We supply feed axes and rotary tables to a large machine-tool maker, which reopens our prices and our list of sources every year. We need an AC servo motor, without brake, for these axes.

1. Volume: 12,000 a year.
2. Output: 4.5 kW, 28.65 N m continuous at 1500 rpm, 71.6 N m peak, 3000 rpm top speed. The peak must also be there when the motor is hot.
3. Supply: a 400 V class servo drive that gives 20.8 A continuous and 52 A peak.
4. Duty: continuous, in 40 °C air, bolted to a metal machine plate.
5. Mounting: 180 mm square flange, pilot 114.3 h7 and 4 mm high, four 13.5 mm holes on a 200 mm circle. M12 socket screws go in from the motor side.
6. Shaft: 35 h6, 79 mm out of the mounting face, the last 73 mm free for the coupling; key 10 x 8 x 63; M12 centre thread.
7. Shaft load: 1470 N radial at the middle of the shaft end, with 490 N axial either way. Bearing life at least 30,000 h at 1500 rpm.
8. Size: at most 225 mm behind the mounting face and 155 mm from the axis to the connector tops; otherwise inside the flange square. At most 21 kg.
9. Cogging: at most 2 % of rated torque.
10. Position feedback: at least 1,000,000 counts a turn, and rotor position at power-up. A fitter must be able to change it without opening the motor proper or realigning it.
11. Overheating must be reported to the drive over the signal cable.
12. IP65 with the cables fitted.
13. Our cables fit receptacles MS3102 24-11P (U, V, W on D, E, F; earth on G) and MS3102 20-29P.
14. Bearings and seals must be catalogue sizes with several makers.

The maker has machining, press work, moulding, coil winding, electronics assembly and painting, and regular suppliers of castings, forgings, extrusions, sheet metal, magnets, rubber and plating.

---

**What the loads ask for**

1. *Bearings.* The main bearings sit at 18.5 and 147.5 mm behind the mounting face, and the radial load acts 39.5 mm in front of it. The front bearing takes 1470 × 187 / 129 = 2130 N, the rear one 660 N.
2. *Shaft.* At the front bearing the moment is 1470 N × 58 mm = 85 N m, or 14 MPa in 40 mm of C45. In the 35 mm shaft at the coupling's stop, 49 N m of bending and 71.6 N m of torque give 12 and 8.5 MPa, or 19 MPa together. Tripled for notches, that is 57 MPa, of some 200 that C45 bears in rotating bending. Peak torque puts 71.6 / 0.0175 = 4.1 kN on the key, about 24 MPa on its 3 mm of height in the coupling.
3. *Torque constant.* The drive's limits ask for 28.65 / 20.8 = 1.38 N m/A.

**Getting the torque from 20.8 A**

4. *Ten poles and twelve teeth, one coil a tooth.* The winding factor is 0.933. With 92 turns a phase and 1.707 mWb a pole, the constant is 1.5 × 5 × √2 × 92 × 0.933 × 0.001707 = 1.55 N m/A, so 20.8 A gives 32.3 N m. Eight poles with the same total flux have a factor of 0.866 and would bring the hot peak of 74.1 N m, worked out below, down to 68.8 N m, which is too little. They also cog 24 times a turn, against 60 weaker steps here.
5. *Two magnet rows, 3° apart.* The cogging period is 6°, so half a period between the rows cancels its main part. Twenty N50SH magnets, 5.5 mm thick, lie on flats of the rotor core. At 3000 rpm each pulls outward with 0.0357 kg × 0.047 m × 314² = 165 N. Adhesive and a 0.3 mm glass-fibre band hold them (10 × 165 N / 2π on 12 mm² is 22 MPa, of several hundred that the band bears), and the air gap is 0.8 mm.
6. *Star of teeth in a separate yoke.* In a one-piece core the coils would be wound through the slots. Finished coils of 2 mm wire pass 0.7 mm apart at the closest, which leaves a winding needle no path. So the teeth form a star joined at the bore, wound bobbins go on from outside, and a welded yoke ring is shrunk over them. The 0.6 mm bridges between teeth saturate and cost a little flux.
7. *A ring board for the joints.* Twenty-four coil ends pass into one board behind the coil heads. Its 104 mm bore lets the rear bearing's boss reach inside it, which shortens the motor.

**Holding steel in hot aluminium**

8. *Heat.* With hot magnets, the rated torque takes 20.8 × 28.65 / 31 = 19.2 A. Hot copper then loses 3 × 19.2² × 0.167 Ω = 185 W and the iron an estimated 89 W. Housing and fins have about 0.13 m²; at 11 W/m²K and 55 K they shed 80 W. The other 194 W must leave through the flange. I estimate 95 °C at the frame and 145 °C in the winding, so the wire's enamel and the bobbins are class H.
9. *Housing.* An extruded 6063 section between two cast shields has the same section along its whole length and needs no draft in its bore. A cast pot would need both draft and a long core. The corners step in for the mounting screws: an 18 mm M12 head clears by 0.6 mm.
10. *Stator grip.* The yoke is 0.22 mm larger than the 164 mm bore. Aluminium outgrows steel by 0.0019 mm/K here, so 0.08 mm is left at 95 °C. A 6 mm dowel pin in the bore runs in a 6.2 mm keyway of the yoke; at peak torque it would take 71.6 / 0.082 = 870 N if the grip failed. It is solid, as a slotted spring pin opens to about 6.4 mm where it stands out of its hole. At 170 °C its aluminium hole outgrows it by 6 × 11.5e-6 × 150 = 0.01 mm, so the hole is reamed to 5.97 H7, which grips by at least 0.022 mm when cold.
11. *Front bearing, 6308, fixed.* Its aluminium seat opens by about 0.06 mm when hot. A steel retainer therefore clamps the outer ring with three M5 screws; at 6 kN each and friction of 0.15, the shield's shoulder alone holds the ring with 2.7 kN, against 2.1 kN. That puts 6000 / 20.4 mm² = 290 MPa under each copper washer, on cast aluminium that yields at about 200 MPa. A wider washer must spread the load; whether the preload then lasts is to be tested.
12. *Rear bearing, 6306, sliding.* Between 20 and 95 °C the housing outgrows the shaft by 129 × 11.5e-6 × 75 = 0.11 mm, so this ring must slide. In bare aluminium it would rattle; it runs in a shrunk-in steel liner, against a 195 N wave spring.
13. *Centring.* Each shield has a 164 js6 spigot in the housing's H7 seat.

**Feedback that a fitter can change**

14. *A closed encoder unit with its own bearings.* A disc on the motor shaft with a reader on the shield would be simpler. But heat moves the shaft end by about 0.14 mm, nearly half of the 0.3 mm between disc and mask, and every change would need alignment. Two 6801 bearings keep the gap inside the unit, and a leaf spring stops its body from turning. The spring's two ears stand 170° apart. If they lay opposite each other, the encoder would also fit half a turn out, which reverses the torque and can make the axis run away; now each hole misses its screw by 6.6 mm there.
15. *Clocking.* A solid 2 mm dowel pin, pressed into a reamed hole in the shaft, enters a 2.1 mm notch in the hub. A slotted spring pin opens to about 2.3 mm where it stands out, and would not go in. The play is 0.05 mm each way at 5.5 mm radius, or 2.6 electrical degrees, which costs 0.1 % of torque.
16. *Counts.* 2500 lines, each divided by 512, give 1,280,000. Three more tracks tell at power-up in which sixth of an electrical turn the rotor stands.

**Keeping coolant out and earth continuous**

17. A 40 x 55 x 7 lip seal closes the shaft. O-rings of 2 mm cord, squeezed by 0.4 mm, close the spigots, and copper washers the retainer screws. The power pedestal's two gaskets are sunk 0.85 mm, so its faces meet the housing and the receptacle on bare metal, which earths them.
18. Three AWG 12 leads rise through a window in the housing, each with a spare turn, so the receptacle can be lifted for soldering. The earth lead has its own M4 screw in the housing.

**Making**

- Front shield: A356, gravity die cast for its 20 mm flange, then turned and drilled.
- Rear shield, encoder cap, pedestal: A380, die cast; only seats, seal faces and holes are machined.
- Housing: sawn, bored, milled, tapped.
- Shaft: turned, seal track hardened, seats ground.
- Three laminations: progressive dies, from M400-50A strip 0.5 mm thick.
- Bobbins: moulded in PPS-GF40. Coils: 23 turns in four layers.
- Retainer and leaf spring: stamped. Liner, balance rings, encoder hub, body and spacer: turned, the hub and body then milled.
- Encoder cover: moulded. Gaskets, separators and labels: die cut. Both circuit boards: etched.
- Bought: bearings, seals, magnets, wave spring, receptacles, glass disc and mask, lamp, electronics.

**Assembly**

1. Push the wound bobbins on the star, shrink on the yoke, slide in the separators.
2. Heat the housing to 170 °C and drop the stator onto its shoulder, keyway over the pin.
3. Feed the leads through the window, solder the board, impregnate.
4. Shrink both rotor packs on the shaft between balance rings, the second pack turned over; bond and band the magnets; magnetise and balance.
5. Fit retainer, bearings and front shield, then guide the rotor into the stator.
6. Fit the rear shield with liner and spring, then oil seal, pedestal and power receptacle.
7. Push on the encoder, tighten its M4 screw and two M3 screws, plug in the harness, close the cap.

To change the encoder, take off the cap, unplug it, remove those three screws and jack the hub off with an M5 screw.

**Check against the brief**

- Volume: dies and moulds suit 12,000 a year; winding capacity for 144,000 bobbins, and the price, are still to be worked out.
- Rated torque: 32.3 N m by the sum above; an estimated 31 with magnets at 120 °C. But N50SH loses about 11 % from 20 to 120 °C: if 1.707 mWb is a cold value, only 28.7 N m is left, and the copper loses some 215 W, not 185. The hot flux must be worked out, and the stack lengthened if it falls short. To be tested.
- Peak torque: not shown. With a 75 mm stack I estimate 69.5 N m at 52 A when hot, 3 % short, so the stack is 80 mm long: 69.5 × 80 / 75 = 74.1 N m. The 2.5 N m in hand rests on my estimate and on that hot flux, so this peak is to be tested hot.
- 3000 rpm: the back-EMF is 282 V between lines, under 400 V. Torque there is to be tested.
- Continuous duty: to be tested; it depends on the machine plate.
- Mounting and shaft: met, with the pilot 114.265 to 114.300 mm and the shaft 34.984 to 35.000 mm. A standard M12 flat washer does not fit in the corners, so each head bears on at most 111 mm² of cast aluminium; the tightening torque for that must be worked out.
- Axial load: met outward, where the 6308 sees 685 N and bears about 12 kN; inward to be tested, as it rests on a press fit.
- Bearing life: met for fatigue, about 45,000 h at the front with 490 N and the spring both pulling outward. How long the grease in the sealed bearings lasts at 95 °C is to be tested, and may be less than 30,000 h. Both bearings are therefore specified with a high-temperature polyurea grease; its life must be worked out from the makers' charts before they are ordered.
- Size: met, 207 mm long and 141 mm high. Mass: 19.3 kg budgeted, to be weighed.
- Cogging: to be tested.
- Feedback: 1,280,000 counts, interpolation to be tested. Rotor position at power-up: known within 12°, which can cost 13 % of torque until the first track edge; the buyer must be asked whether that is enough. Exchange without opening the motor proper: met; without realigning: to be tested, as it rests on the pin's fit in the notch and on the play in the leaf spring's screw holes.
- Overheating: missed. The encoder reports only its own temperature, so the drive must estimate the winding's. A sensor with double insulation from the 400 V winding, its wires included, must go into the coil heads, and the encoder board must send its reading. Its place among the coils, its insulation, a wire passage in the rear shield and a second plug are still to be worked out.
- IP65: to be tested.
- Receptacles: met. Catalogue sizes: met for the bearings, the shaft seal and the O-rings; the four flat gaskets are cut to our own shapes. Will the buyer accept that, as any gasket cutter can make them?

Other weak spots: the front inner ring takes inward thrust by its fit alone, 490 − 195 = 295 N. What its least interference, 0.004 mm, can hold must be worked out, and the seat enlarged if needed. A yoke at its small limit keeps only 0.02 mm of grip at 95 °C, and a large housing bore uses that up; the pin then carries the torque, so the yoke needs closer limits. A larger diameter is no way out, as a yoke at its large limit only just enters the housing at 170 °C. The leaf spring's three screws also let it go on the encoder's body the wrong way: upside down, the encoder sits 10° out, or 50 electrical degrees; a third of a turn out, the torque reverses and the axis can run away. A jig must therefore place the spring, and each encoder's zero must be checked before it is fitted. The three laminations are not nested, so steel is wasted; the rotor's, 94 mm across, must be cut from the star's 102 mm bore.

**A winding without a sensor**

The model below doesn't have the winding sensor yet, and this holds up its release.

design.py (build123d, millimetres) builds the pieces and their assembly, and ends with product, the parts list, where each made piece names the folder of its shop programs. Its other words: bodies: what moves as one, the first standing still; joins: how the copies of a body hold; joints: a tree, each at 0 in the pose drawn; flexible: thin and springy; cables: drawn only; order: each copy with the way it comes from, and how far; show: about six seconds of the product at work; stands: false if it is held, hung or bolted down; mounted: what a wall, door or bench holds; in_place: wound, tied or threaded where it sits; carries: the load of its use; yearly: how many are made in a year; spec: the ratings, loads, sizes and flows of such a product; drives: what moves each axis; tools: tool points with their payload; tolerances: datums, sizes and fits that matter, by piece. Part 1 of 2:

FILE: design.py
"""AC servo motor, 180 mm frame, 4.5 kW, 400 V class, with optical encoder.

The pieces share the motor's frame: z along the shaft from the mounting face to the rear, y toward the receptacles.
"""
import math

from build123d import *


# ---- Standard faces: 180 frame, pilot 114.3 h7, shaft 35 h6, key DIN 6885 AB 10 x 8 x 63, centre thread M12
FLANGE, FLANGE_T, FLANGE_R = 180, 20, 15
MOUNT_PCD, MOUNT_D = 200, 13.5
PILOT_D, PILOT_H = 114.28, 4
SHAFT_D, SHAFT_OUT, SHAFT_USABLE = 34.99, 79, 73
KEY_W, KEY_H, KEY_L, KEY_Z, KEYWAY_W, KEYWAY_DEPTH = 10, 8, 63, 0.5 - SHAFT_OUT, 9.97, 5
END_THREAD, END_THREAD_L = 12, 25
PITCH = {3: 0.5, 4: 0.7, 5: 0.8, 8: 1.25, 12: 1.75}
CLEAR = {3: 3.4, 4: 4.5, 5: 5.5, 8: 9}
LEAD_IN = 0.5
DRAFT = 1

# ---- Housing
FLATS, ARM, ARM_R, NOTCH_R = 178, 122, 3, 10
HOUSING_END = 153
GROOVE_W, GROOVE_FIRST, GROOVE_PITCH = 5, 18.5, 10
GROOVE_DEPTHS = (3.5, 6, 8, 8)  # the inner depths follow the bore
TIE_AT, TIE_THREAD_L, TIE_SINK_D, TIE_SINK = (78, 52), 20, 15, 11
DOWEL_AT, DOWEL_D, DOWEL_L, DOWEL_IN, DOWEL_SEAT_D, DOWEL_HOLE = (42, 83), 4, 10, 7, 3.98, (4.2, 4)
BORE_D, SHOULDER_D = 164, 162
WINDOW_W, WINDOW_L, WINDOW_R, WINDOW_Z, WINDOW_DEPTH = 30, 23, 5.5, 134.5, 12
SHRINK = 0.22  # the stator goes into the housing at 170 C; 0.08 of the grip, some 1300 N m, is left at 95 C, and it ends at 138 C
PIN_D, PIN_SEAT_D, PIN_L, PIN_Y, PIN_Z = 6, 5.97, 12, 79.5, 111  # stands in the bore, and clocks the stator by its keyway as it slides home
SPIGOT_D, SPIGOT_L, SPIGOT_IN = BORE_D, 6, 76.5  # js6 in the housing's H7 seats: centres the rotor and squares it to the flange
ORING_BORE, ORING_CORD, ORING_ROOT, ORING_GROOVE, ORING_AT = 160, 2, 160.8, 2.6, 2.7

# ---- Front shield
RELIEF_D, RELIEF = 148, 1.5
RIM_IN, DISH_R, DISH_Z = 54.5, 53, -1
HUB_STEPS = ((42, -2.5), (33, -PILOT_H))
SEAL_D, SEAL_BORE, SEAL_W, SEAL_Z = 55, 40, 7, -2.5
FRONT_BEARING, FRONT_BEARING_Z = (40, 90, 23), 7  # 6308
FRONT_BOSS_R, LOBE_R, FRONT_FLOOR, RIB_W, RIBS = 51, 4.8, 10, 4, 6
RETAINER_PCD, RETAINER_SINK_D, RETAINER_SINK_Z = 101, 9, 8
RETAINER_D, RETAINER_BORE, RETAINER_T, SEALING_WASHER = 116, 58, 5, (7.5, 5.2, 1)
GUIDE_L, GUIDE_DEPTH, GUIDE_ANGLES = 16, 12, (30, 150)  # two pins in the retainer centre and clock it in the shield before its screws start
FRONT_SHOULDER_D = 78
RETAINER_Z = FRONT_BEARING_Z + FRONT_BEARING[2]
BOSS_END = RETAINER_Z - 0.15  # short of the bearing's end, so that the retainer clamps the outer ring

# ---- Rear shield
PLATE_END, HUB_END, HUB_D = 160, 166.5, 115
FIN_PITCH, FINS, FIN_END = 18, 17, 188
FIN_ROOT_T, FIN_TIP_T, FIN_ROOT, FIN_TIP, FIN_BLEND = 5.4, 3, (58.8, 82), (61, 80.5), 1.5
PAD_AT, PAD_D, PAD_DEPTH = (70, 39.5), 8, 0.3
REAR_BEARING, REAR_BEARING_Z = (30, 72, 19), 138  # 6306
REAR_BOSS_R, REAR_FLOOR, REAR_POCKET, REAR_HOLE = 44, 155, (52, 162.5), 24
LINER_SEAT_D, LINER_GRIP, LINER_BORE = 80, 0.09, 72.04  # steel seat of the sliding bearing; tight to 110 C at least, and its bore closes to 72.01 in the shield
LINER_GRIP_L, LINER_RELIEF = 13, 0.15  # the seat is undercut where floor and ribs stiffen the boss, so that the liner stays cylindrical
WAVE_D, WAVE_BORE, WAVE_T, WAVE_ROOM, WAVES, WAVE_GAP = LINER_BORE + 0.04, 63, 0.7, 3, 4, 6  # open over 6 degrees, so that it clings in the liner
LAND_D, LAND_Z, WELL_R, WELL_Z, SCREW_BOSS_D = 85.9, 170, 38, 164, 7

# ---- Encoder cap and power pedestal
GASKET_T, GASKET_FITTED = 1, 0.85
FOAM_T, STOP_D, STOP_H = 0.8, 7, 0.5  # the cap stands on three pads of its own, which set the squeeze of its foam gasket
CAP_Z, CAP_END = HUB_END + STOP_H, 207
CAP_D, CAP_EDGE_R, CAP_FLANGE_T = 91, 4.5, 3.5
CAP_WALL, CAP_PILOT_D = 3, 86
CAP_SCREW_PCD, CAP_SCREW_ANGLES = 106, (30, 150, 270)
BLOCK_W, BLOCK_TOP, SIGNAL_Z = 39.6, 61.5, 187.2
BLOCK_BORE, NICHE_W, NICHE_TOP = 33, 34, 51
POWER_Z, PEDESTAL_Y, PEDESTAL_H = 128, FLATS / 2, 28.5
FOOT, FOOT_T, TOWER, TOWER_R = (53, 49), 3.5, (48, 48), 3
FOOT_SCREWS, SCALLOP_D = (46, 28), 6.8
GUSSET_SPAN, GUSSET_T, GUSSET_H = 12, 1.6, 8
# Both gaskets of the pedestal are sunk, so that housing, pedestal and receptacle are screwed together on bare metal, which earths them
FOOT_SEAT_W, TOP_SEAT_D, GASKET_PLAY, LIP_T, LIP_BORE = 2.5, 42, 0.15, 4, 35.6
PEDESTAL_ROOM = ((20, 8), (12, 21))  # corners of the eight-sided room
SMALL_THREAD_L, SHELL_THREAD_L, POWER_THREAD_L = 6.5, 7, 8
EARTH_AT, LUG_L, LUG_T, LUG_AXIS = (-12, 117), 9, 0.8, 2.4
LOCK_WASHERS, PLAIN_WASHER = {3: (5.6, 1), 4: (7, 1.2), 8: (12.7, 2)}, (7, 3.2, 0.5)
RATING_LABEL, RATING_Z, WARNING_LABEL, LABEL_T = (51, 28), 78.5, (40, 24), 0.15

# ---- Receptacles to MIL-DTL-5015: MS3102 24-11P (thread 1 1/2-18) and MS3102 20-29P (thread 1 1/4-18)
POWER = dict(flange=44.5, holes=34.9, hole_d=3.7, thread=38.1, mouth=33.5, length=20.6, back=35)
SIGNAL = dict(flange=38.1, holes=29.4, hole_d=3.2, thread=31.75, mouth=27.2, length=19, back=28.5)
SHELL_T, SHELL_BACK, SHELL_PITCH, INSERT_FACE, CUP_END = 2.5, 8, 25.4 / 18, 5, 13
PHASE_PINS = [(x, 0) for x in (-9.3, 0, 9.3)]
SMALL_PINS = [(x, y) for y in (9.5, -9.5) for x in (6.7, 0, -6.7)]  # the first is G, the earth
SIGNAL_RINGS = ((9.2, 12), (4.2, 5))

# ---- Stator: a star of 12 teeth in a yoke ring, 23 turns a tooth, four coils in series a phase
SHEET_T, SHEETS, STACK_Z = 0.5, 160, 46
STACK_L = SHEET_T * SHEETS
STACK_END, STACK_MID = STACK_Z + STACK_L, STACK_Z + STACK_L / 2
TEETH, STATOR_D, STATOR_BORE = 12, BORE_D + SHRINK, 102
TOOTH_W, TOOTH_FOOT, TOOTH_HEAD, YOKE_FLAT = 14.7, 53.8, 73.1, 16
BRIDGE_L, BRIDGE_T, TIP_T = 6, 0.6, 1.2
TONGUE, YOKE_GRIP = (11, 8, 2), 0.02  # root, tip and height; 150 K warmer, the yoke clears the tips by 0.11 and the flanks by 0.07, and wedges as it cools
WELD_GROOVE_D, WELD_GROOVES, PIN_NOTCH_W = 4, 6, 6.2
BOBBIN_WALL, BOBBIN_PLAY, BOBBIN_END_PLAY, BOBBIN_NOSE, BOBBIN_CHEEKS, BOBBIN_DRAFT = 1.1, 0.1, 0.25, 2.5, (9, 12), 0.5
WIRE_D, ENAMEL, WIRE_PITCH, WIRE_BEND = 2, 0.03, 2.1, 3
LAYERS = (range(0, 8), range(6, 0, -1), range(2, 8), range(6, 3, -1))  # the places that each layer fills
SEPARATOR_T, SEPARATOR_SPAN, SEPARATOR_L = 0.25, (55.8, 74.6), 101
LINK_BOARD_Z, LINK_BOARD_T, LINK_BOARD_D, LINK_BOARD_BORE = STACK_END + BOBBIN_CHEEKS[1], 2.4, 160, 104
LINK_HOLE_D, LEAD_HOLE_D, LEAD_HOLE_Y, LEAD_D = 2.3, 2.6, 75, 2.9  # leads of AWG 12 (3.1 mm2) in ETFE, 600 V, 150 C, to M22759/16
CURL_R, CURL_STEP, CURL_AT, EARTH_CREST = 9.4, 3.3, (93.3, 135.4), (106.3, 145)  # the leads' spare turns in the pedestal

# ---- Rotor: 10 poles in two rows, 0.8 air gap
POLES, SKEW, ROTOR_FLAT, ROTOR_BORE = 10, 3, 44.4, 48
PACK_SHEETS = SHEETS // 2 + 1  # each of the two packs is a sheet longer than its magnets, so the balance rings bear on steel
CORE_Z, CORE_END = STACK_MID - PACK_SHEETS * SHEET_T, STACK_MID + PACK_SHEETS * SHEET_T
MAGNET_W, MAGNET_T, MAGNET_EDGE, POLE_RIB = 27, 5.5, 2.2, 0.8
LIGHTENING_D, LIGHTENING_PCD, TAB_W, TAB_H = 13, 68, 6, 2.5
BAND_T, RING_D, RING_BORE, RING_T = 0.3, 96, 47.97, 5
TRACK_D, FRONT_SEAT_D, COLLAR_D, CORE_SEAT_D, STEP_D, REAR_SEAT_D, NECK_D = 39.95, 40.015, 54, 48.06, 38, 30.015, 20
HUB_STOP_D, SEAL_LEAD_L = 38.4, 2  # the square shoulder that a coupling stops on, and the seal's lead-in behind it
STUB_D, STUB_Z, STUB_END, STUB_THREAD_L = 7.98, 167, 180, 11
CLOCK_D, CLOCK_SEAT_D, CLOCK_L, CLOCK_IN, CLOCK_Y = 2, 1.99, 8, 5, 5.5  # a pin in line with the laminations' keyway clocks the code disc to the magnets

# ---- Encoder
LEAF_T, LEAF_RING, LEAF_SPAN, LEAF_SCREW_PCD = 0.3, (19, 37), 76, 29
LEAF_ARM_R, LEAF_ARM_W, LEAF_SWEEP, LEAF_STUB_W, LEAF_EAR_W = 31, 2.5, 40, 6, 7
LEAF_EAR_ANGLE = 170  # between the two ears: not opposite, so that the encoder fits one way only
BODY_Z, BODY_BOSS_D, BODY_UNDER, RIM_UNDER, BODY_D, BODY_TOP = LAND_Z + LEAF_T, 36, 178, 181, 66, 188
DISC_ROOM_D, DISC_FLOOR, BODY_SEAT_D, BODY_LIP_D, BODY_LIP_Z = 51, 184, 21.03, 19, 183
SMALL_BEARING, SPACER_L, SPACER_D = (12, 21, 5), 2.5, 20.9  # two 6801, back to back
SPACER_Z = BODY_LIP_Z - SMALL_BEARING[2] - SPACER_L
HUB_BORE, HUB_SEAT_D, HUB_SHOULDER_D, HUB_FLANGE_D, HUB_Z, HUB_TOP = 8, 11.98, 14, 18, 167.5, 186.5
HUB_NOTCH_W, HUB_NOTCH_L = 2.1, 2.8
MASK, MASK_PLAY, MASK_POCKET_R, MASK_Z = (9, 7, 1), 0.05, 1.2, 183.5
DISC_GAP = 0.3  # within 0.1: the body's lip and the hub's shoulder bear on the same side of one bearing, so no bearing width counts
DISC_D, DISC_BORE, DISC_T, DISC_Z, TRACK_R = 48, 14, 1, MASK_Z + MASK[2] + DISC_GAP, 21
LAMP_D, LAMP_H, LAMP_FLANGE, LAMP_LEGS, LAMP_WAY_W, BOARD_SCREW_PCD = 4.7, 5.2, (5.4, 0.4), (2.54, 3), 5, 58.5  # TO-46 can with lens
BOARD_T, BOARD_HOLE_D, RECEIVER = 1.6, 12, (5, 5, 1.4)
SOCKET_Y, SOCKET, PLUG = -17, (9.5, 4.3, 4.2), (7.5, 2.6, 5.5)
COVER_Z, COVER_H, COVER_WALL, COVER_WELL_D, COVER_WINDOW, HOOD_EDGE = BODY_TOP + BOARD_T, 6, 1.5, 7.4, (8, 12), -8
HARNESS_BEND, HARNESS_LOOP, HARNESS_TURN = 4, 19, 10


def polar(radius, angle):
    return radius * math.cos(math.radians(angle)), radius * math.sin(math.radians(angle))


def turned_by(point, angle):
    return polar(math.hypot(*point), math.degrees(math.atan2(point[1], point[0])) + angle)


def corners(width, length):
    return [(sx * width / 2, sy * length / 2) for sx, sy in ((1, 1), (-1, 1), (-1, -1), (1, -1))]


def lean(height, angle=DRAFT):
    return height * math.tan(math.radians(angle))


MOUNT_HOLES = [polar(MOUNT_PCD / 2, 45 + 90 * k) for k in range(4)]
TIE_HOLES = [turned_by(TIE_AT, 90 * k) for k in range(4)]
RETAINER_HOLES = [polar(RETAINER_PCD / 2, 90 + 120 * k) for k in range(3)]
GUIDE_HOLES = [polar(RETAINER_PCD / 2, a) for a in GUIDE_ANGLES]
CAP_HOLES = [polar(CAP_SCREW_PCD / 2, a) for a in CAP_SCREW_ANGLES]
LEAF_EARS = [polar(LEAF_SPAN / 2, a) for a in (0, LEAF_EAR_ANGLE)]
LEAF_HOLES = [polar(LEAF_SCREW_PCD / 2, 270 + 120 * k) for k in range(3)]
BOARD_HOLES = [polar(BOARD_SCREW_PCD / 2, 270 + 120 * k) for k in range(3)]
LAMP_AT, LAMP_WAY_AT = (0, TRACK_R), (0, BOARD_SCREW_PCD / 2)
LAMP_PADS = [(side * 1, LAMP_WAY_AT[1]) for side in (1, -1)]
SIGNAL_PINS = [polar(r, 90 + 360 * k / n) for r, n in SIGNAL_RINGS for k in range(n)]
TOOTH_ANGLES = [360 * k / TEETH for k in range(TEETH)]
POLE_ANGLES = [360 * k / POLES for k in range(POLES)]
MAGNET_PLACES = [(z, angle + skew) for z, skew in ((STACK_Z, SKEW / 2), (STACK_MID, -SKEW / 2)) for angle in POLE_ANGLES]


def top_plane(y, z):
    """A plane that looks toward the receptacles, at height y and station z."""
    return Plane(origin=(0, y, z), x_dir=(1, 0, 0), z_dir=(0, 1, 0))


def from_front(points, z):
    """Places at station z that look toward the shaft end."""
    return [Location((x, y, z), (180, 0, 0)) for x, y in points]


def from_rear(points, z):
    return [Location((x, y, z)) for x, y in points]


def from_top(points, y, z):
    return [top_plane(y, z).location * Pos(*point) for point in points]


def section(points, radius=0, rounded=()):
    """A half section (r, z) to revolve; the corners listed in rounded get the radius."""
    with BuildSketch(Plane.XZ) as half:
        Polygon(*points, align=None)
        if rounded:
            fillet([v for v in half.vertices() if any(math.dist((v.X, v.Y), points[k]) < 1e-4 for k in rounded)], radius)
    return half.sketch


def drill_depth(size, thread_l):
    return thread_l + 3 * PITCH[size]


def tapped_hole(size, thread_l):
    """Half section of a blind tapped hole that goes down from z = 0: the thread, then the tap drill and its point."""
    core, deep = round(size - PITCH[size], 1) / 2, drill_depth(size, thread_l)
    return section([(0, 0), (size / 2, 0), (size / 2, -thread_l), (core, -thread_l), (core, -deep), (0, -deep - lean(core, 20))])


def tap_tool(size, thread_l):
    with BuildPart() as tool:
        revolve(tapped_hole(size, thread_l), Axis.Z)
    return tool.part


def cross_outline():
    """The housing's outline: a square whose corners step in to clear the mounting bolts."""
    with BuildSketch() as outline:
        Rectangle(FLATS, ARM)
        Rectangle(ARM, FLATS)
        fillet([v for v in outline.vertices() if max(abs(v.X), abs(v.Y)) < FLATS / 2 - 1], NOTCH_R)
        fillet([v for v in outline.vertices() if max(abs(v.X), abs(v.Y)) > FLATS / 2 - 0.1], ARM_R)
    return outline.sketch


def housing_profile(bore):
    """The extruded section: four grooves in one band of each side, three where the tie screw passes."""
    outline = cross_outline()
    with BuildSketch() as profile:
        add(outline)
        Circle(bore / 2, mode=Mode.SUBTRACT)
        for side in (1, -1):
            for band, depths in ((-side, GROOVE_DEPTHS), (side, GROOVE_DEPTHS[:-1])):
                for k, depth in enumerate(depths):
                    with Locations((side * FLATS / 2, band * (GROOVE_FIRST + k * GROOVE_PITCH))):
                        RectangleRounded(2 * depth, GROOVE_W, 1.5, mode=Mode.SUBTRACT)
    return profile.sketch


HOUSING_BORE = [(BORE_D / 2 + 0.6, FLANGE_T), (BORE_D / 2, FLANGE_T + 1), (BORE_D / 2, STACK_END), (SHOULDER_D / 2, STACK_END),
                (SHOULDER_D / 2, HOUSING_END - SPIGOT_L - 0.5), (BORE_D / 2, HOUSING_END - SPIGOT_L - 0.5),
                (BORE_D / 2, HOUSING_END - 1), (BORE_D / 2 + 0.6, HOUSING_END)]


def make_housing():
    profile, tie, small = housing_profile(SHOULDER_D), tap_tool(8, TIE_THREAD_L), tap_tool(3, SMALL_THREAD_L)
    with BuildPart() as housing:
        extrude(Plane.XY.offset(FLANGE_T) * profile, HOUSING_END - FLANGE_T, dir=(0, 0, 1))
        revolve(section([(0, FLANGE_T), *HOUSING_BORE, (0, HOUSING_END)]), Axis.Z, mode=Mode.SUBTRACT)
        with Locations(from_front(TIE_HOLES, FLANGE_T) + from_rear(TIE_HOLES, HOUSING_END)):
            add(tie, mode=Mode.SUBTRACT)
        with Locations((*DOWEL_AT, FLANGE_T), (*DOWEL_AT, HOUSING_END)):
            Cylinder(DOWEL_SEAT_D / 2, 2 * DOWEL_IN, mode=Mode.SUBTRACT)
        with BuildSketch(top_plane(FLATS / 2, WINDOW_Z)):
            RectangleRounded(WINDOW_W, WINDOW_L, WINDOW_R)
        with BuildSketch(top_plane(FLATS / 2, EARTH_AT[1])):
            with Locations((EARTH_AT[0], 0)):
                Circle(4 / 2)
        with BuildSketch(top_plane(FLATS / 2, PIN_Z)):
            Circle(PIN_SEAT_D / 2)
        extrude(amount=-WINDOW_DEPTH, mode=Mode.SUBTRACT)
        with Locations(from_top(corners(*FOOT_SCREWS), FLATS / 2, POWER_Z)):
            add(small, mode=Mode.SUBTRACT)
    return housing.part


def spigot(face, way):
    """A shield's spigot from its seating face outward, with the O-ring groove and a lead-in."""
    near, far = ORING_AT - ORING_GROOVE / 2, ORING_AT + ORING_GROOVE / 2
    steps = [(SPIGOT_D / 2, 0), (SPIGOT_D / 2, near), (ORING_ROOT / 2, near), (ORING_ROOT / 2, far), (SPIGOT_D / 2, far),
             (SPIGOT_D / 2, SPIGOT_L - LEAD_IN), (SPIGOT_D / 2 - LEAD_IN, SPIGOT_L)]
    return [(r, face + way * h) for r, h in steps]


FRONT_FACE = [(RELIEF_D / 2 + 0.2, 0), (RELIEF_D / 2, RELIEF), (PILOT_D / 2 + 1, RELIEF), (PILOT_D / 2 + 0.8, 0), (PILOT_D / 2, 0),
              (PILOT_D / 2, LEAD_IN - PILOT_H), (PILOT_D / 2 - LEAD_IN, -PILOT_H)]
FRONT_DISH = [(RIM_IN, -PILOT_H), (DISH_R, DISH_Z), (HUB_STEPS[0][0] + 1, DISH_Z), HUB_STEPS[0], (HUB_STEPS[1][0] + 1, HUB_STEPS[0][1]), HUB_STEPS[1]]
SEAL_SEAT = [(SEAL_D / 2 + 0.6, -PILOT_H), (SEAL_D / 2, 1 - PILOT_H), (SEAL_D / 2, SEAL_Z + SEAL_W), (SEAL_D / 2 - 4, SEAL_Z + SEAL_W)]
FRONT_SEAT = [(FRONT_BEARING[1] / 2 + LEAD_IN, RETAINER_Z), (FRONT_BEARING[1] / 2, RETAINER_Z - LEAD_IN), (FRONT_BEARING[1] / 2, FRONT_BEARING_Z),
              (FRONT_SHOULDER_D / 2 + 1, FRONT_BEARING_Z), (FRONT_SHOULDER_D / 2, FRONT_BEARING_Z - 1), (SEAL_D / 2 - 4, FRONT_BEARING_Z - 1)]


def rib(inner, outer, foot, top):
    """A drafted radial rib along x, from the height foot to the height top."""
    with BuildPart() as web:
        with BuildSketch(Plane.YZ.offset(inner)):
            tip = RIB_W / 2 - lean(abs(top - foot), 2)
            Polygon((-RIB_W / 2, foot), (RIB_W / 2, foot), (tip, top), (-tip, top), align=None)
        extrude(amount=outer - inner, dir=(1, 0, 0))
    return web.part


def front_body(front, rear):
    """The front shield's plate with its ribbed pocket, between the given outlines of its two sides."""
    plate_from, plate_to = front[0][1], rear[-1][1]
    web = rib(FRONT_BOSS_R - 1, SPIGOT_IN + 1, FRONT_FLOOR - 1, FLANGE_T)
    points = [*front, *rear]
    floor = [k for k, p in enumerate(points) if p in FRONT_POCKET[1:3]]
    lobe_h = RETAINER_Z - FRONT_FLOOR + 1
    with BuildPart() as body:
        with BuildSketch(Plane.XY.offset(plate_from)):
            RectangleRounded(FLANGE - 2 * lean(plate_from), FLANGE - 2 * lean(plate_from), FLANGE_R - lean(plate_from))
        extrude(amount=plate_to - plate_from, taper=DRAFT)
        Cylinder(FLATS / 2 - 3, 4 * FLANGE_T, mode=Mode.SUBTRACT)
        revolve(section([*points, (FLATS / 2 - 2, plate_to), (FLATS / 2 - 2, plate_from)], 2, floor), Axis.Z)
        with PolarLocations(0, RIBS, 90):
            add(web)
        with Locations([(x, y, RETAINER_Z - lobe_h / 2) for x, y in RETAINER_HOLES + GUIDE_HOLES]):
            Cone(LOBE_R + lean(lobe_h), LOBE_R, lobe_h)
    return body.part


FRONT_POCKET = [(FRONT_BOSS_R, RETAINER_Z), (FRONT_BOSS_R + lean(RETAINER_Z - FRONT_FLOOR, 2), FRONT_FLOOR),
                (SPIGOT_IN - lean(FLANGE_T + SPIGOT_L - FRONT_FLOOR, 2), FRONT_FLOOR), (SPIGOT_IN, FLANGE_T + SPIGOT_L)]


def make_front_shield():
    body = front_body([*FRONT_FACE, *FRONT_DISH, *SEAL_SEAT], [*FRONT_SEAT[::-1], *FRONT_POCKET, *spigot(FLANGE_T, 1)[::-1]])
    with BuildPart() as shield:
        add(body)
        split(bisect_by=Plane.XY.offset(BOSS_END), keep=Keep.BOTTOM)
        with Locations(from_front(MOUNT_HOLES, 0)):
            Hole(MOUNT_D / 2)
        with Locations(from_front(TIE_HOLES, 0)):
            CounterBoreHole(CLEAR[8] / 2, TIE_SINK_D / 2, TIE_SINK)
        with Locations(from_front(RETAINER_HOLES, -PILOT_H)):
            CounterBoreHole(CLEAR[5] / 2, RETAINER_SINK_D / 2, PILOT_H + RETAINER_SINK_Z)
        with Locations((*DOWEL_AT, FLANGE_T)):
            Cylinder(DOWEL_HOLE[0] / 2, 2 * DOWEL_HOLE[1], mode=Mode.SUBTRACT)
        with Locations(from_rear(GUIDE_HOLES, BOSS_END)):
            CounterSinkHole(DOWEL_HOLE[0] / 2, DOWEL_HOLE[0] / 2 + LEAD_IN, GUIDE_DEPTH, 90)
    return shield.part


REAR_SEAT_END = REAR_BEARING_Z + REAR_BEARING[2] + WAVE_ROOM
LINER_Z = REAR_BEARING_Z - 1
LINER_L = REAR_SEAT_END - LINER_Z
LINER_GRIP_END, LINER_RELIEF_R = LINER_Z + LINER_GRIP_L, LINER_SEAT_D / 2 + LINER_RELIEF
REAR_SEAT = [(LINER_SEAT_D / 2 + LEAD_IN, LINER_Z), (LINER_SEAT_D / 2, LINER_Z + LEAD_IN), (LINER_SEAT_D / 2, LINER_GRIP_END),
             (LINER_RELIEF_R, LINER_GRIP_END + 1), (LINER_RELIEF_R, REAR_SEAT_END), (REAR_HOLE / 2, REAR_SEAT_END)]
REAR_INSIDE = [(SPIGOT_IN, HOUSING_END - SPIGOT_L), (SPIGOT_IN - 0.5, REAR_FLOOR), (REAR_POCKET[0] + 0.5, REAR_FLOOR), REAR_POCKET,
               (REAR_BOSS_R + 1, REAR_POCKET[1]), (REAR_BOSS_R, LINER_Z)]
REAR_WELL = [(REAR_HOLE / 2, WELL_Z), (WELL_R, WELL_Z), (WELL_R + 0.5, LAND_Z)]
REAR_LAND = [(LAND_D / 2 - LEAD_IN, LAND_Z), (LAND_D / 2, LAND_Z - LEAD_IN), (LAND_D / 2, HUB_END), (HUB_D / 2, HUB_END)]


def fin():
    """One cooling fin along x, tied to the hub by a low web, on a patch of the plate that it blends into."""
    with BuildPart() as blade:
        with BuildSketch(Plane.XZ):
            Polygon((HUB_D / 2 - 2, PLATE_END), (FIN_ROOT[1], PLATE_END), (FIN_TIP[1], FIN_END), (FIN_TIP[0], FIN_END),
                    (FIN_ROOT[0], HUB_END - 1), (HUB_D / 2 - 2, HUB_END - 1), align=None)
        extrude(amount=FIN_ROOT_T, both=True)
        with BuildSketch(Plane.YZ):
            Polygon((-FIN_ROOT_T / 2, PLATE_END), (FIN_ROOT_T / 2, PLATE_END), (FIN_TIP_T / 2, FIN_END), (-FIN_TIP_T / 2, FIN_END), align=None)
        extrude(amount=FLATS, mode=Mode.INTERSECT)
        fillet([e for e in blade.edges() if e.center().Z > FIN_END - 0.1 and e.length > 10 or e.center().X > FIN_TIP[1] and e.length > 10], 1.2)
        with Locations((HUB_D / 2 - 2, 0, PLATE_END)):
            Box(FIN_ROOT[1] - HUB_D / 2 + 2 + 2 * FIN_BLEND, FIN_ROOT_T + 4 * FIN_BLEND, 1, align=(Align.MIN, Align.CENTER, Align.MAX))
        fillet([e for e in blade.edges().filter_by_position(Axis.Z, PLATE_END - 0.01, PLATE_END + 0.01)
                if abs(e.center().Y) < FIN_ROOT_T / 2 + 0.1 and HUB_D / 2 < e.center().X < FIN_ROOT[1] + 0.1], FIN_BLEND)
    return blade.part


def rear_body(inside, outside):
    """The rear shield's plate, hub, ribs and fins, between the given outlines of its two sides."""
    plate_from = inside[0][1]
    outline, blade = cross_outline(), fin()
    web = rib(REAR_BOSS_R - 1, SPIGOT_IN + 1, REAR_POCKET[1] + 1, HOUSING_END - 3)
    above_plate = section([(HUB_D / 2 - 2, REAR_FLOOR + 1), (SPIGOT_IN + 2, REAR_FLOOR + 1), (SPIGOT_IN + 2, LAND_Z), (HUB_D / 2 - 2, LAND_Z)])
    land, boss_h = outside[2][1], REAR_POCKET[1] + 1 - REAR_FLOOR
    points = [*inside, *outside, (HUB_D / 2 + 0.3, PLATE_END), (FLATS / 2 - 3, PLATE_END), (FLATS / 2 - 3, plate_from)]
    floor = [k for k, p in enumerate(points) if p in REAR_INSIDE[1:5]]
    with BuildPart() as body:
        extrude(Plane.XY.offset(plate_from) * outline, PLATE_END - plate_from, dir=(0, 0, 1), taper=1.5 * DRAFT)
        fillet(body.edges().group_by(Axis.Z)[-1], 0.8)
        Cylinder(FLATS / 2 - 4, 4 * PLATE_END, mode=Mode.SUBTRACT)
        with PolarLocations(0, RIBS, 0):
            add(web)
        revolve(above_plate, Axis.Z, mode=Mode.SUBTRACT)
        revolve(section(points, 1.5, floor), Axis.Z)
        with Locations([(x, y, REAR_FLOOR + boss_h / 2) for x, y in CAP_HOLES]):
            Cone(SCREW_BOSS_D / 2, SCREW_BOSS_D / 2 + lean(boss_h, 2), boss_h)
        with Locations([(x, y, (WELL_Z - 1 + land) / 2) for x, y in LEAF_EARS]):
            Cone(SCREW_BOSS_D / 2 + lean(land - WELL_Z + 1, 2), SCREW_BOSS_D / 2, land - WELL_Z + 1)
        with PolarLocations(0, FINS, 90 + 2 * FIN_PITCH, FINS * FIN_PITCH):  # none under the signal receptacle
            add(blade)
        with Locations([(side * PAD_AT[0], PAD_AT[1], PLATE_END - PAD_DEPTH) for side in (1, -1)]):  # ejector pads
            Cone(PAD_D / 2, PAD_D / 2 + lean(FIN_BLEND, 3), FIN_BLEND, align=(Align.CENTER, Align.CENTER, Align.MIN), mode=Mode.SUBTRACT)
    return body.part


def make_rear_shield():
    body, small = rear_body([*spigot(HOUSING_END, -1), *REAR_INSIDE, *REAR_SEAT], [*REAR_WELL, *REAR_LAND]), tap_tool(3, SMALL_THREAD_L)
    with BuildPart() as shield:
        add(body)
        with Locations(from_rear(TIE_HOLES, PLATE_END)):
            Hole(CLEAR[8] / 2)
        with Locations((*DOWEL_AT, HOUSING_END)):
            Cylinder(DOWEL_HOLE[0] / 2, 2 * DOWEL_HOLE[1], mode=Mode.SUBTRACT)
        with Locations(from_rear(CAP_HOLES, HUB_END) + from_rear(LEAF_EARS, LAND_Z)):
            add(small, mode=Mode.SUBTRACT)
    return shield.part


def make_bearing_liner():
    return ring(LINER_SEAT_D + LINER_GRIP, LINER_BORE, LINER_L, LEAD_IN)


CAP_ROOM_R = CAP_PILOT_D / 2 - 0.3
CAP_ROOM = [(CAP_ROOM_R, LAND_Z + 1), (CAP_ROOM_R - lean(CAP_END - CAP_WALL - LAND_Z - 1, 1.5), CAP_END - CAP_WALL), (0, CAP_END - CAP_WALL)]
CAP_PILOT = [(CAP_PILOT_D / 2 + LEAD_IN, CAP_Z), (CAP_PILOT_D / 2, CAP_Z + LEAD_IN), (CAP_PILOT_D / 2, LAND_Z + 1)]


def cap_outside(stock=0):
    """The cap's cup, flange and receptacle block, solid; stock stands on the two faces that are machined."""
    foot, rim = CAP_Z - stock, CAP_Z + CAP_FLANGE_T
    cup = [(0, foot), (HUB_D / 2 + lean(stock, 2), foot), (HUB_D / 2 - lean(CAP_FLANGE_T, 2), rim),
           (CAP_D / 2 + lean(CAP_END - rim), rim), (CAP_D / 2, CAP_END), (0, CAP_END)]
    with BuildPart() as cap:
        with BuildSketch(Plane.XY.offset(foot)):
            with Locations((0, BLOCK_TOP / 2)):
                RectangleRounded(BLOCK_W + 2 * lean(stock + CAP_END - CAP_Z, DRAFT), BLOCK_TOP + 2 * lean(stock + CAP_END - CAP_Z, DRAFT) + 2 * stock + 0.02, 0.9)
        extrude(amount=CAP_END - foot, taper=DRAFT)
        if not stock:
            split(bisect_by=top_plane(BLOCK_TOP, 0), keep=Keep.BOTTOM)
        with BuildSketch(Plane.XZ) as half:
            Polygon(*cup, align=None)
            fillet(half.vertices().group_by(Axis.Y)[-1].sort_by(Axis.X)[-1], CAP_EDGE_R)
            fillet([v for v in half.vertices() if math.dist((v.X, v.Y), cup[3]) < 1e-4], 0.8)
        revolve(axis=Axis.Z)
    return cap.part


def block_passage():
    """The tapered way from the signal receptacle down into the niche."""
    length = BLOCK_TOP + 4 - NICHE_TOP
    with BuildPart() as way:
        with Locations(top_plane(BLOCK_TOP + 2, SIGNAL_Z)):
            Cone(BLOCK_BORE / 2 - lean(length, 2), BLOCK_BORE / 2, length, align=(Align.CENTER, Align.CENTER, Align.MAX))
    return way.part


def block_niche():
    """The room for the wires, cored into the block from the open side."""
    with BuildPart() as niche:
        with BuildSketch(Plane.XY.offset(CAP_Z - 1)):
            RectangleRounded(NICHE_W, NICHE_TOP, 2, align=(Align.CENTER, Align.MIN))
        extrude(amount=CAP_END - CAP_WALL - CAP_Z + 1, taper=1.5 * DRAFT)
    return niche.part


def make_encoder_cap():
    outside, niche, passage, small = cap_outside(), block_niche(), block_passage(), tap_tool(3, SHELL_THREAD_L)
    with BuildPart() as cap:
        add(outside)
        revolve(section([(0, CAP_Z), *CAP_PILOT, *CAP_ROOM], 2, [5]), Axis.Z, mode=Mode.SUBTRACT)
        add([niche, passage], mode=Mode.SUBTRACT)
        with BuildSketch(Plane.XY.offset(CAP_Z)):
            with Locations(CAP_HOLES):
                Circle(STOP_D / 2)
        extrude(amount=-STOP_H)
        with Locations(from_rear(CAP_HOLES, CAP_Z + CAP_FLANGE_T)):
            Hole(CLEAR[3] / 2)
        with Locations(from_top(corners(SIGNAL["holes"], SIGNAL["holes"]), BLOCK_TOP, SIGNAL_Z)):
            add(small, mode=Mode.SUBTRACT)
    return cap.part


def pedestal_room(wider=0):
    (a, b), (c, d) = PEDESTAL_ROOM
    with BuildSketch() as room:
        Polygon((a, -b), (a, b), (c, d), (-c, d), (-a, b), (-a, -b), (-c, -d), (c, -d), align=None)
        fillet(room.vertices(), 4)
        if wider:
            offset(amount=wider)
    return room.sketch


def pedestal_core(stock=0):
    """The leads' room, and the receptacle's bore in the lip above it."""
    room = pedestal_room()
    with BuildPart() as core:
        extrude(room, PEDESTAL_H - LIP_T, dir=(0, 0, 1), taper=1.5 * DRAFT)
        if stock:
            extrude(room, stock, dir=(0, 0, -1), taper=-1.5 * DRAFT)
        with Locations((0, 0, PEDESTAL_H - LIP_T)):
            Cone(LIP_BORE / 2 + lean(LIP_T, 3), LIP_BORE / 2 - lean(stock, 3), LIP_T + stock, align=(Align.CENTER, Align.CENTER, Align.MIN))
    return core.part


def gusset():
    """A rib along x from the pedestal's foot up its side."""
    with BuildPart() as web:
        with BuildSketch(Plane.XZ):
            Polygon((TOWER[0] / 2 - 1, FOOT_T), (FOOT[0] / 2 - 0.2, FOOT_T), (TOWER[0] / 2 - 0.4, FOOT_T + GUSSET_H), (TOWER[0] / 2 - 1, FOOT_T + GUSSET_H), align=None)
        extrude(amount=GUSSET_T, both=True)
        with BuildSketch(Plane.YZ):
            with Locations((0, FOOT_T)):
                Trapezoid(GUSSET_T, GUSSET_H, 90 - 2 * DRAFT, align=(Align.CENTER, Align.MIN))
        extrude(amount=FOOT[0], mode=Mode.INTERSECT)
    return web.part


def pedestal_body(stock=0):
    """The pedestal as cast, standing on z = 0; stock stands on both seating faces."""
    core, web = pedestal_core(stock), gusset()
    with BuildPart() as body:
        with BuildSketch(Plane.XY.offset(FOOT_T)):
            RectangleRounded(*TOWER, TOWER_R)
            for side in (1, -1):
                with Locations([(x + side * SCALLOP_D / 2, y) for x, y in corners(*FOOT_SCREWS) if x * side > 0]):
                    SlotOverall(2 * SCALLOP_D, SCALLOP_D, mode=Mode.SUBTRACT)
        extrude(amount=PEDESTAL_H - FOOT_T + stock, taper=DRAFT)
        with BuildSketch(Plane.XY.offset(FOOT_T)):
            RectangleRounded(*FOOT, 2)
        extrude(amount=-FOOT_T - stock, taper=-2 * DRAFT)
        with GridLocations(0, GUSSET_SPAN, 1, 2):
            with PolarLocations(0, 2):
                add(web)
        add(core, mode=Mode.SUBTRACT)
    return body.part


def make_power_pedestal():
    body, seat, small = pedestal_body(), pedestal_room(FOOT_SEAT_W), tap_tool(3, POWER_THREAD_L)
    with BuildPart() as pedestal:
        add(body)
        extrude(seat, GASKET_FITTED, dir=(0, 0, 1), mode=Mode.SUBTRACT)
        with Locations((0, 0, PEDESTAL_H)):
            Cylinder(TOP_SEAT_D / 2, 2 * GASKET_FITTED, mode=Mode.SUBTRACT)
        with Locations(from_rear(corners(*FOOT_SCREWS), FOOT_T)):
            Hole(CLEAR[3] / 2)
        with Locations(from_rear(corners(POWER["holes"], POWER["holes"]), PEDESTAL_H)):
            add(small, mode=Mode.SUBTRACT)
    return pedestal.part


def make_cap_gasket():
    with BuildPart() as gasket:
        with BuildSketch():
            Circle(HUB_D / 2)
            Circle(CAP_PILOT_D / 2 + 0.3, mode=Mode.SUBTRACT)
            with PolarLocations(CAP_SCREW_PCD / 2 + STOP_D / 2, len(CAP_HOLES), CAP_SCREW_ANGLES[0]):
                SlotOverall(2 * STOP_D + 0.4, STOP_D + 0.4, mode=Mode.SUBTRACT)
        extrude(amount=FOAM_T)
    return gasket.part


def make_pedestal_gasket():
    outline, room = pedestal_room(FOOT_SEAT_W - GASKET_PLAY), pedestal_room(GASKET_PLAY)
    with BuildPart() as gasket:
        with BuildSketch():
            add(outline)
            add(room, mode=Mode.SUBTRACT)
        extrude(amount=GASKET_T)
    return gasket.part


def make_power_gasket():
    return ring(TOP_SEAT_D - 2 * GASKET_PLAY, LIP_BORE + 4 * GASKET_PLAY, GASKET_T)


def make_signal_gasket():
    with BuildPart() as gasket:
        with BuildSketch():
            RectangleRounded(BLOCK_W - 0.6, BLOCK_W - 0.6, 1)
            Circle(SIGNAL["back"] / 2 + 0.25, mode=Mode.SUBTRACT)
            with Locations(corners(SIGNAL["holes"], SIGNAL["holes"])):
                Circle(3.2 / 2, mode=Mode.SUBTRACT)
        extrude(amount=GASKET_T)
    return gasket.part


def label(size):
    with BuildPart() as foil:
        with BuildSketch():
            RectangleRounded(*size, 1.5)
        extrude(amount=LABEL_T)
    return foil.part


def make_rating_label():
    return label(RATING_LABEL)


def make_warning_label():
    return label(WARNING_LABEL)


def tongue(grip=0):
    """The right flank of the tapered tongue of the tooth on +y; with grip, that of its recess in the yoke."""
    root, tip, height = TONGUE
    return [(root / 2, TOOTH_HEAD - grip), (tip / 2, TOOTH_HEAD + height - grip)]


def all_round(half):
    """A counter-clockwise outline from the right half of what belongs to the tooth on +y."""
    whole = half + [(-x, y) for x, y in half[::-1]]
    return [turned_by(point, angle) for angle in TOOTH_ANGLES for point in whole]


TOOTH_TIP = [turned_by((-BRIDGE_L / 2, STATOR_BORE / 2 + t), -180 / TEETH) for t in (BRIDGE_T, TIP_T)]
STAR_OUTLINE = all_round([*TOOTH_TIP, (TOOTH_W / 2, TOOTH_FOOT - 0.4), (TOOTH_W / 2, TOOTH_HEAD), *tongue()])
YOKE_OUTLINE = all_round([(YOKE_FLAT, TOOTH_HEAD - YOKE_GRIP), *tongue(YOKE_GRIP)])
WELD_PLACES = [polar(STATOR_D / 2 + 0.5, 360 * k / WELD_GROOVES) for k in range(WELD_GROOVES)]
PIN_NOTCH = [(x, PIN_Y + PIN_D / 2 - 0.2 + y) for x, y in corners(PIN_NOTCH_W, PIN_D)]


def make_tooth_lamination():
    """Twelve teeth, joined at their tips by bridges that saturate; the wound bobbins go on from outside."""
    with BuildPart() as sheet:
        with BuildSketch():
            Polygon(*STAR_OUTLINE, align=None)
            Circle(STATOR_BORE / 2, mode=Mode.SUBTRACT)
        extrude(amount=SHEET_T)
    return sheet.part


def make_yoke_lamination():
    """All sheets lie alike: their notches make a keyway of the stack's whole length for the stator pin."""
    with BuildPart() as sheet:
        with BuildSketch():
            Circle(STATOR_D / 2)
            Polygon(*YOKE_OUTLINE, align=None, mode=Mode.SUBTRACT)
            Polygon(*PIN_NOTCH, align=None, mode=Mode.SUBTRACT)
            with Locations(WELD_PLACES):
                Circle(WELD_GROOVE_D / 2, mode=Mode.SUBTRACT)
        extrude(amount=SHEET_T)
    return sheet.part


def slot_limit(y):
    """How far from its tooth's middle a bobbin may reach at height y: to the separator."""
    half = math.radians(180 / TEETH)
    return (y * math.sin(half) - SEPARATOR_T / 2) / math.cos(half)


BOBBIN_IN, BOBBIN_OUT = TOOTH_FOOT + BOBBIN_PLAY, TOOTH_HEAD - BOBBIN_PLAY
BOBBIN_SIDE = TOOTH_W / 2 + BOBBIN_PLAY + BOBBIN_WALL


def bobbin_window(reach=0):
    """The tooth's room in the bobbin, wider at the end that goes on first; reach draws it on past both cheeks."""
    with BuildPart() as window:
        with BuildSketch(Plane.YZ.offset(BOBBIN_OUT + reach)):
            Rectangle(STACK_L + 2 * BOBBIN_END_PLAY - 2 * lean(reach, BOBBIN_DRAFT), TOOTH_W + 2 * BOBBIN_PLAY - 2 * lean(reach, BOBBIN_DRAFT))
        extrude(amount=BOBBIN_IN - BOBBIN_OUT - 2 * reach, taper=-BOBBIN_DRAFT)
    return window.part


def make_bobbin():
    """Lies with x along its tooth and y along the shaft."""
    low, high, window = BOBBIN_IN + BOBBIN_WALL, BOBBIN_OUT - BOBBIN_WALL, bobbin_window()
    slot_side = Plane((BOBBIN_IN, 0, slot_limit(BOBBIN_IN)), z_dir=(-lean(1, 180 / TEETH), 0, 1))
    with BuildPart() as bobbin:
        with BuildSketch():
            with Locations(((low + high) / 2, 0)):
                Rectangle(high - low + BOBBIN_WALL, STACK_L + 2 * BOBBIN_NOSE)
        extrude(amount=BOBBIN_SIDE, taper=BOBBIN_DRAFT)
        fillet(bobbin.edges().group_by(Axis.Z)[-1].filter_by(Axis.X), WIRE_BEND - WIRE_D / 2)
        for inside, width, height in ((BOBBIN_IN, slot_limit(low), BOBBIN_CHEEKS[0]), (high, YOKE_FLAT, BOBBIN_CHEEKS[1])):
            with BuildSketch():
                with Locations((inside + BOBBIN_WALL / 2, 0)):
                    Rectangle(BOBBIN_WALL, STACK_L + 2 * height)
            extrude(amount=width, taper=BOBBIN_DRAFT)
        split(bisect_by=slot_side, keep=Keep.BOTTOM)
        mirror(about=Plane.XY)
        add(window, mode=Mode.SUBTRACT)
    return bobbin.part


def coil_corners():
    """The wire's corners about the middle of the stack, each with its bend radius and its shift along the tooth.

    The wire steps on to its next place at the rear end of each turn; both ends rise through the connection board.
    """
    place = lambda i: BOBBIN_IN + BOBBIN_WALL + WIRE_PITCH * (i + 0.5)
    side = lambda k: BOBBIN_SIDE + WIRE_D / 2 + k * WIRE_PITCH
    end = lambda k: STACK_L / 2 + BOBBIN_NOSE + WIRE_D / 2 + k * WIRE_PITCH
    bend = lambda k: WIRE_BEND + k * WIRE_PITCH
    tail = LINK_BOARD_Z + LINK_BOARD_T + 1 - STACK_MID
    turns = [(k, i) for k, layer in enumerate(LAYERS) for i in layer]
    path = [(Vector(side(1), place(0), tail), 0, 0)]
    for (k, i), (n, j) in zip(turns, [*turns[1:], turns[-1]]):
        step = WIRE_PITCH * (j - i)
        early = 0 if n else step / 2  # the tight corners of the first layer share the step
        path += [(Vector(path[-1][0].X, place(i), -end(k)), bend(k), 0), (Vector(-side(n), place(i), -end(k)), bend(k), 0)]
        if step:
            path += [(Vector(-side(n), place(i), end(n)), bend(n), early), (Vector(side(n), place(i) + early, end(n)), bend(n), step - early)]
    return [*path, (Vector(-side(k), place(i), tail), 0, 0)]


COIL_ENDS = [tuple(coil_corners()[k][0])[:2] for k in (0, -1)]

def make_coil():
    path = coil_corners()
    with BuildPart() as coil:
        with BuildLine() as wire:
            last, into = path[0][0], Vector(0, 0, -1)
            for corner, radius, shift in path[1:-1]:
                out = Vector(into.Z, 0, -into.X)
                quarter = [corner + into * radius * (math.sin(a) - 1) + out * radius * (1 - math.cos(a)) + Vector(0, shift * a / (math.pi / 2), 0)
                           for a in map(math.radians, range(0, 91, 15))]
                if shift:  # a quarter of a helix, eased into its two straights
                    points = [quarter[0] - into, *quarter[1:-1], quarter[-1] + out]
                    Spline(*points, tangents=(into, out))
                else:
                    points = [quarter[0], quarter[-1]]
                    TangentArc(*points, tangent=into)
                Line(last, points[0])
                last = points[-1]
                into = out
            Line(last, path[-1][0])
        with BuildSketch(Plane(path[0][0], z_dir=(0, 0, -1))):
            Circle(WIRE_D / 2 + ENAMEL)
        sweep(path=wire.wire(), clean=False)
    return coil.part


def make_phase_separator():
    with BuildPart() as strip:
        with BuildSketch():
            RectangleRounded(SEPARATOR_L, SEPARATOR_SPAN[1] - SEPARATOR_SPAN[0], 1)
        extrude(amount=SEPARATOR_T)
    return strip.part


LINK_HOLES = [turned_by(end, angle) for angle in TOOTH_ANGLES for end in COIL_ENDS]
LEAD_HOLES = [(x - CURL_STEP, LEAD_HOLE_Y) for x, _ in PHASE_PINS]


def make_connection_board():
    with BuildPart() as board:
        with BuildSketch():
            Circle(LINK_BOARD_D / 2)
            Circle(LINK_BOARD_BORE / 2, mode=Mode.SUBTRACT)
            with Locations(LINK_HOLES):
                Circle(LINK_HOLE_D / 2, mode=Mode.SUBTRACT)
            with Locations(LEAD_HOLES):
                Circle(LEAD_HOLE_D / 2, mode=Mode.SUBTRACT)
        extrude(amount=LINK_BOARD_T)
    return board.part


def rotor_outline():
    """Ten flats for the magnets with a rib between each two; the poles stand half the skew off the key tab."""
    edge = MAGNET_W / 2 + 0.1
    pole = [(ROTOR_FLAT + POLE_RIB, -edge), (ROTOR_FLAT, -edge), (ROTOR_FLAT, edge), (ROTOR_FLAT + POLE_RIB, edge)]
    return [turned_by(point, 90 + SKEW / 2 + angle) for angle in POLE_ANGLES for point in pole]


LIGHTENING_HOLES = [polar(LIGHTENING_PCD / 2, 90 + angle) for angle in POLE_ANGLES[1::2]]


def make_rotor_lamination():
    with BuildPart() as sheet:
        with BuildSketch():
            Polygon(*rotor_outline(), align=None)
            Circle(ROTOR_BORE / 2, mode=Mode.SUBTRACT)
            with Locations((0, ROTOR_BORE / 2)):
                Rectangle(TAB_W - 0.1, 2 * TAB_H)
            with Locations(LIGHTENING_HOLES):
                Circle(LIGHTENING_D / 2, mode=Mode.SUBTRACT)
        extrude(amount=SHEET_T)
    return sheet.part


def make_magnet():
    with BuildPart() as magnet:
        with BuildSketch():
            with BuildLine():
                edge = ROTOR_FLAT + MAGNET_EDGE
                Polyline((MAGNET_W / 2, edge), (MAGNET_W / 2, ROTOR_FLAT), (-MAGNET_W / 2, ROTOR_FLAT), (-MAGNET_W / 2, edge))
                ThreePointArc((-MAGNET_W / 2, edge), (0, ROTOR_FLAT + MAGNET_T), (MAGNET_W / 2, edge))
            make_face()
        extrude(amount=STACK_L / 2, dir=(0, 0, 1))
    return magnet.part


def ring(outside, bore, height, edge=0):
    with BuildPart() as plain:
        with BuildSketch():
            Circle(outside / 2)
            Circle(bore / 2, mode=Mode.SUBTRACT)
        extrude(amount=height)
        if edge:
            chamfer([e for e in plain.edges().filter_by(GeomType.CIRCLE)], edge)
    return plain.part


def make_magnet_band():
    return ring(2 * (ROTOR_FLAT + MAGNET_T + BAND_T), 2 * (ROTOR_FLAT + MAGNET_T), STACK_L)


def make_balance_ring():
    return ring(RING_D, RING_BORE, RING_T, LEAD_IN)


CORE_SEAT = (CORE_Z - RING_T, CORE_END + RING_T + 1)
REAR_SEAT_TO = REAR_BEARING_Z + REAR_BEARING[2]
HUB_STOP_Z = SHAFT_USABLE - SHAFT_OUT
SHAFT_FRONT = [(SHAFT_D / 2 - 1, -SHAFT_OUT), (SHAFT_D / 2, 1 - SHAFT_OUT), (SHAFT_D / 2, HUB_STOP_Z), (HUB_STOP_D / 2, HUB_STOP_Z), (TRACK_D / 2, HUB_STOP_Z + SEAL_LEAD_L),
               (TRACK_D / 2, FRONT_BEARING_Z - 2), (FRONT_SEAT_D / 2, FRONT_BEARING_Z - 1), (FRONT_SEAT_D / 2, RETAINER_Z),
               (COLLAR_D / 2 - 1, RETAINER_Z), (COLLAR_D / 2, RETAINER_Z + 1)]
SHAFT_REAR = [(STUB_D / 2 - 0.4, STUB_END), (STUB_D / 2, STUB_END - 0.4), (STUB_D / 2, STUB_Z), (NECK_D / 2 - 1, STUB_Z), (NECK_D / 2, STUB_Z - 1),
              (NECK_D / 2, REAR_SEAT_TO + 1), (REAR_SEAT_D / 2 - 0.5, REAR_SEAT_TO + 1), (REAR_SEAT_D / 2, REAR_SEAT_TO), (REAR_SEAT_D / 2, REAR_BEARING_Z),
              (STEP_D / 2 - 0.5, REAR_BEARING_Z), (STEP_D / 2, REAR_BEARING_Z - 0.5), (STEP_D / 2, CORE_SEAT[1]),
              (CORE_SEAT_D / 2 - 0.5, CORE_SEAT[1]), (CORE_SEAT_D / 2, CORE_SEAT[1] - 1), (CORE_SEAT_D / 2, CORE_SEAT[0]),
              (COLLAR_D / 2 - 0.5, CORE_SEAT[0]), (COLLAR_D / 2, CORE_SEAT[0] - 0.5)]
KEYWAY_END, TAB_WAY_END, TAB_WAY_Y = KEY_Z + KEY_L, CORE_Z - TAB_W / 2 - 0.5, ROTOR_BORE / 2 - TAB_H - 0.5
KEY_Y = SHAFT_D / 2 - KEYWAY_DEPTH


def make_shaft():
    points = [(0, -SHAFT_OUT), *SHAFT_FRONT, *SHAFT_REAR[::-1], (0, STUB_END)]
    roots = [k for k, p in enumerate(points) if p in (SHAFT_FRONT[2], SHAFT_FRONT[7], *(SHAFT_REAR[n] for n in (2, 5, 8, 11, 14)))]
    end_hole, stub_hole = tap_tool(END_THREAD, END_THREAD_L), tap_tool(4, STUB_THREAD_L)
    with BuildPart() as shaft:
        revolve(section(points, 0.4, roots), Axis.Z)
        with Locations(from_front([(0, 0)], -SHAFT_OUT)):
            add(end_hole, mode=Mode.SUBTRACT)
        with Locations((0, 0, STUB_END)):
            add(stub_hole, mode=Mode.SUBTRACT)
        with Locations((0, CLOCK_Y, STUB_Z)):
            Cylinder(CLOCK_SEAT_D / 2, 2 * CLOCK_IN, mode=Mode.SUBTRACT)
        with BuildSketch(top_plane(KEY_Y, KEY_Z)):
            SlotOverall(2 * KEY_L, KEYWAY_W, rotation=90)
        extrude(amount=KEY_H, mode=Mode.SUBTRACT)
        with BuildSketch(top_plane(TAB_WAY_Y, CORE_SEAT[1])):
            SlotOverall(2 * (CORE_SEAT[1] - TAB_WAY_END), TAB_W, rotation=90)
        extrude(amount=KEY_H, mode=Mode.SUBTRACT)
    return shaft.part


def make_shaft_key():
    with BuildPart() as key:
        with BuildSketch(top_plane(KEY_Y, KEY_Z)):
            SlotOverall(2 * KEY_L, KEY_W, rotation=90)
        extrude(amount=KEY_H)
        split(bisect_by=Plane.XY.offset(KEY_Z))
        chamfer(key.edges().group_by(Axis.Y)[-1], 0.5)
    return key.part


def make_bearing_retainer():
    with BuildPart() as plate:
        with BuildSketch():
            Circle(RETAINER_D / 2)
            Circle(RETAINER_BORE / 2, mode=Mode.SUBTRACT)
            with Locations(RETAINER_HOLES):
                Circle(5 / 2, mode=Mode.SUBTRACT)
            with Locations(GUIDE_HOLES):
                Circle(DOWEL_SEAT_D / 2, mode=Mode.SUBTRACT)
        extrude(amount=RETAINER_T)
    return plate.part


def bearing_inner(size, open_inside=True):
    bore, outside, width = size
    shoulder, edge = bore / 2 + 0.16 * (outside - bore), min(1, width / 12)
    with BuildPart() as inner:
        with BuildSketch(Plane.XZ):
            Polygon((bore / 2 + edge, 0), (shoulder, 0), (shoulder, width), (bore / 2 + edge, width), (bore / 2, width - edge), (bore / 2, edge), align=None)
            if open_inside:
                with Locations(((bore + outside) / 4, width / 2)):
                    Circle(0.15 * (outside - bore) + 0.02, mode=Mode.SUBTRACT)
        revolve(axis=Axis.Z)
    return inner.part


def bearing_outer(size, open_inside=True):
    bore, outside, width = size
    gap, shoulder, edge, sunk = bore / 2 + 0.16 * (outside - bore) + 0.05, outside / 2 - 0.125 * (outside - bore), min(1, width / 12), width / 25
    seal = [(shoulder - 1, sunk + 1.2), (gap, sunk + 1.2)] if open_inside else []
    points = [*seal, (gap, sunk), (shoulder, sunk), (shoulder, 0), (outside / 2 - edge, 0), (outside / 2, edge)]
    with BuildPart() as outer:
        with BuildSketch(Plane.XZ):
            Polygon(*points, *[(r, width - z) for r, z in points[::-1]], align=None)
            if open_inside:
                with Locations(((bore + outside) / 4, width / 2)):
                    Circle(0.15 * (outside - bore))
        revolve(axis=Axis.Z)
    return outer.part


def make_oil_seal():
    inside, outside = SEAL_BORE / 2, SEAL_D / 2 + 0.1
    points = [(inside - 0.1, 0.8), (inside + 1.5, 0), (outside, 0), (outside, SEAL_W - 0.6), (outside - 0.5, SEAL_W), (outside - 1.8, SEAL_W), (outside - 1.8, 2),
              (inside + 2.8, 2), (inside + 2.8, 6), (inside + 0.8, 6), (inside - 0.3, 4.8), (inside + 1.2, 2), (inside - 0.1, 1.4)]
    with BuildPart() as seal:
        revolve(section(points), Axis.Z)
    return seal.part


def make_o_ring():
    with BuildPart() as cord:
        Torus((ORING_BORE + ORING_CORD) / 2, ORING_CORD / 2)
    return cord.part


def make_wave_spring():
    rise = (WAVE_ROOM + 0.4 - WAVE_T) / 2
    angles = range(WAVE_GAP // 2, 360, WAVE_GAP)
    edges = [Edge.make_spline([(*polar(d / 2, a), rise * (1 + math.cos(math.radians(WAVES * a)))) for a in angles]) for d in (WAVE_BORE, WAVE_D)]
    with BuildPart() as spring:
        add(Solid.extrude(Face.make_surface_from_curves(*edges), (0, 0, WAVE_T)))
    return spring.part
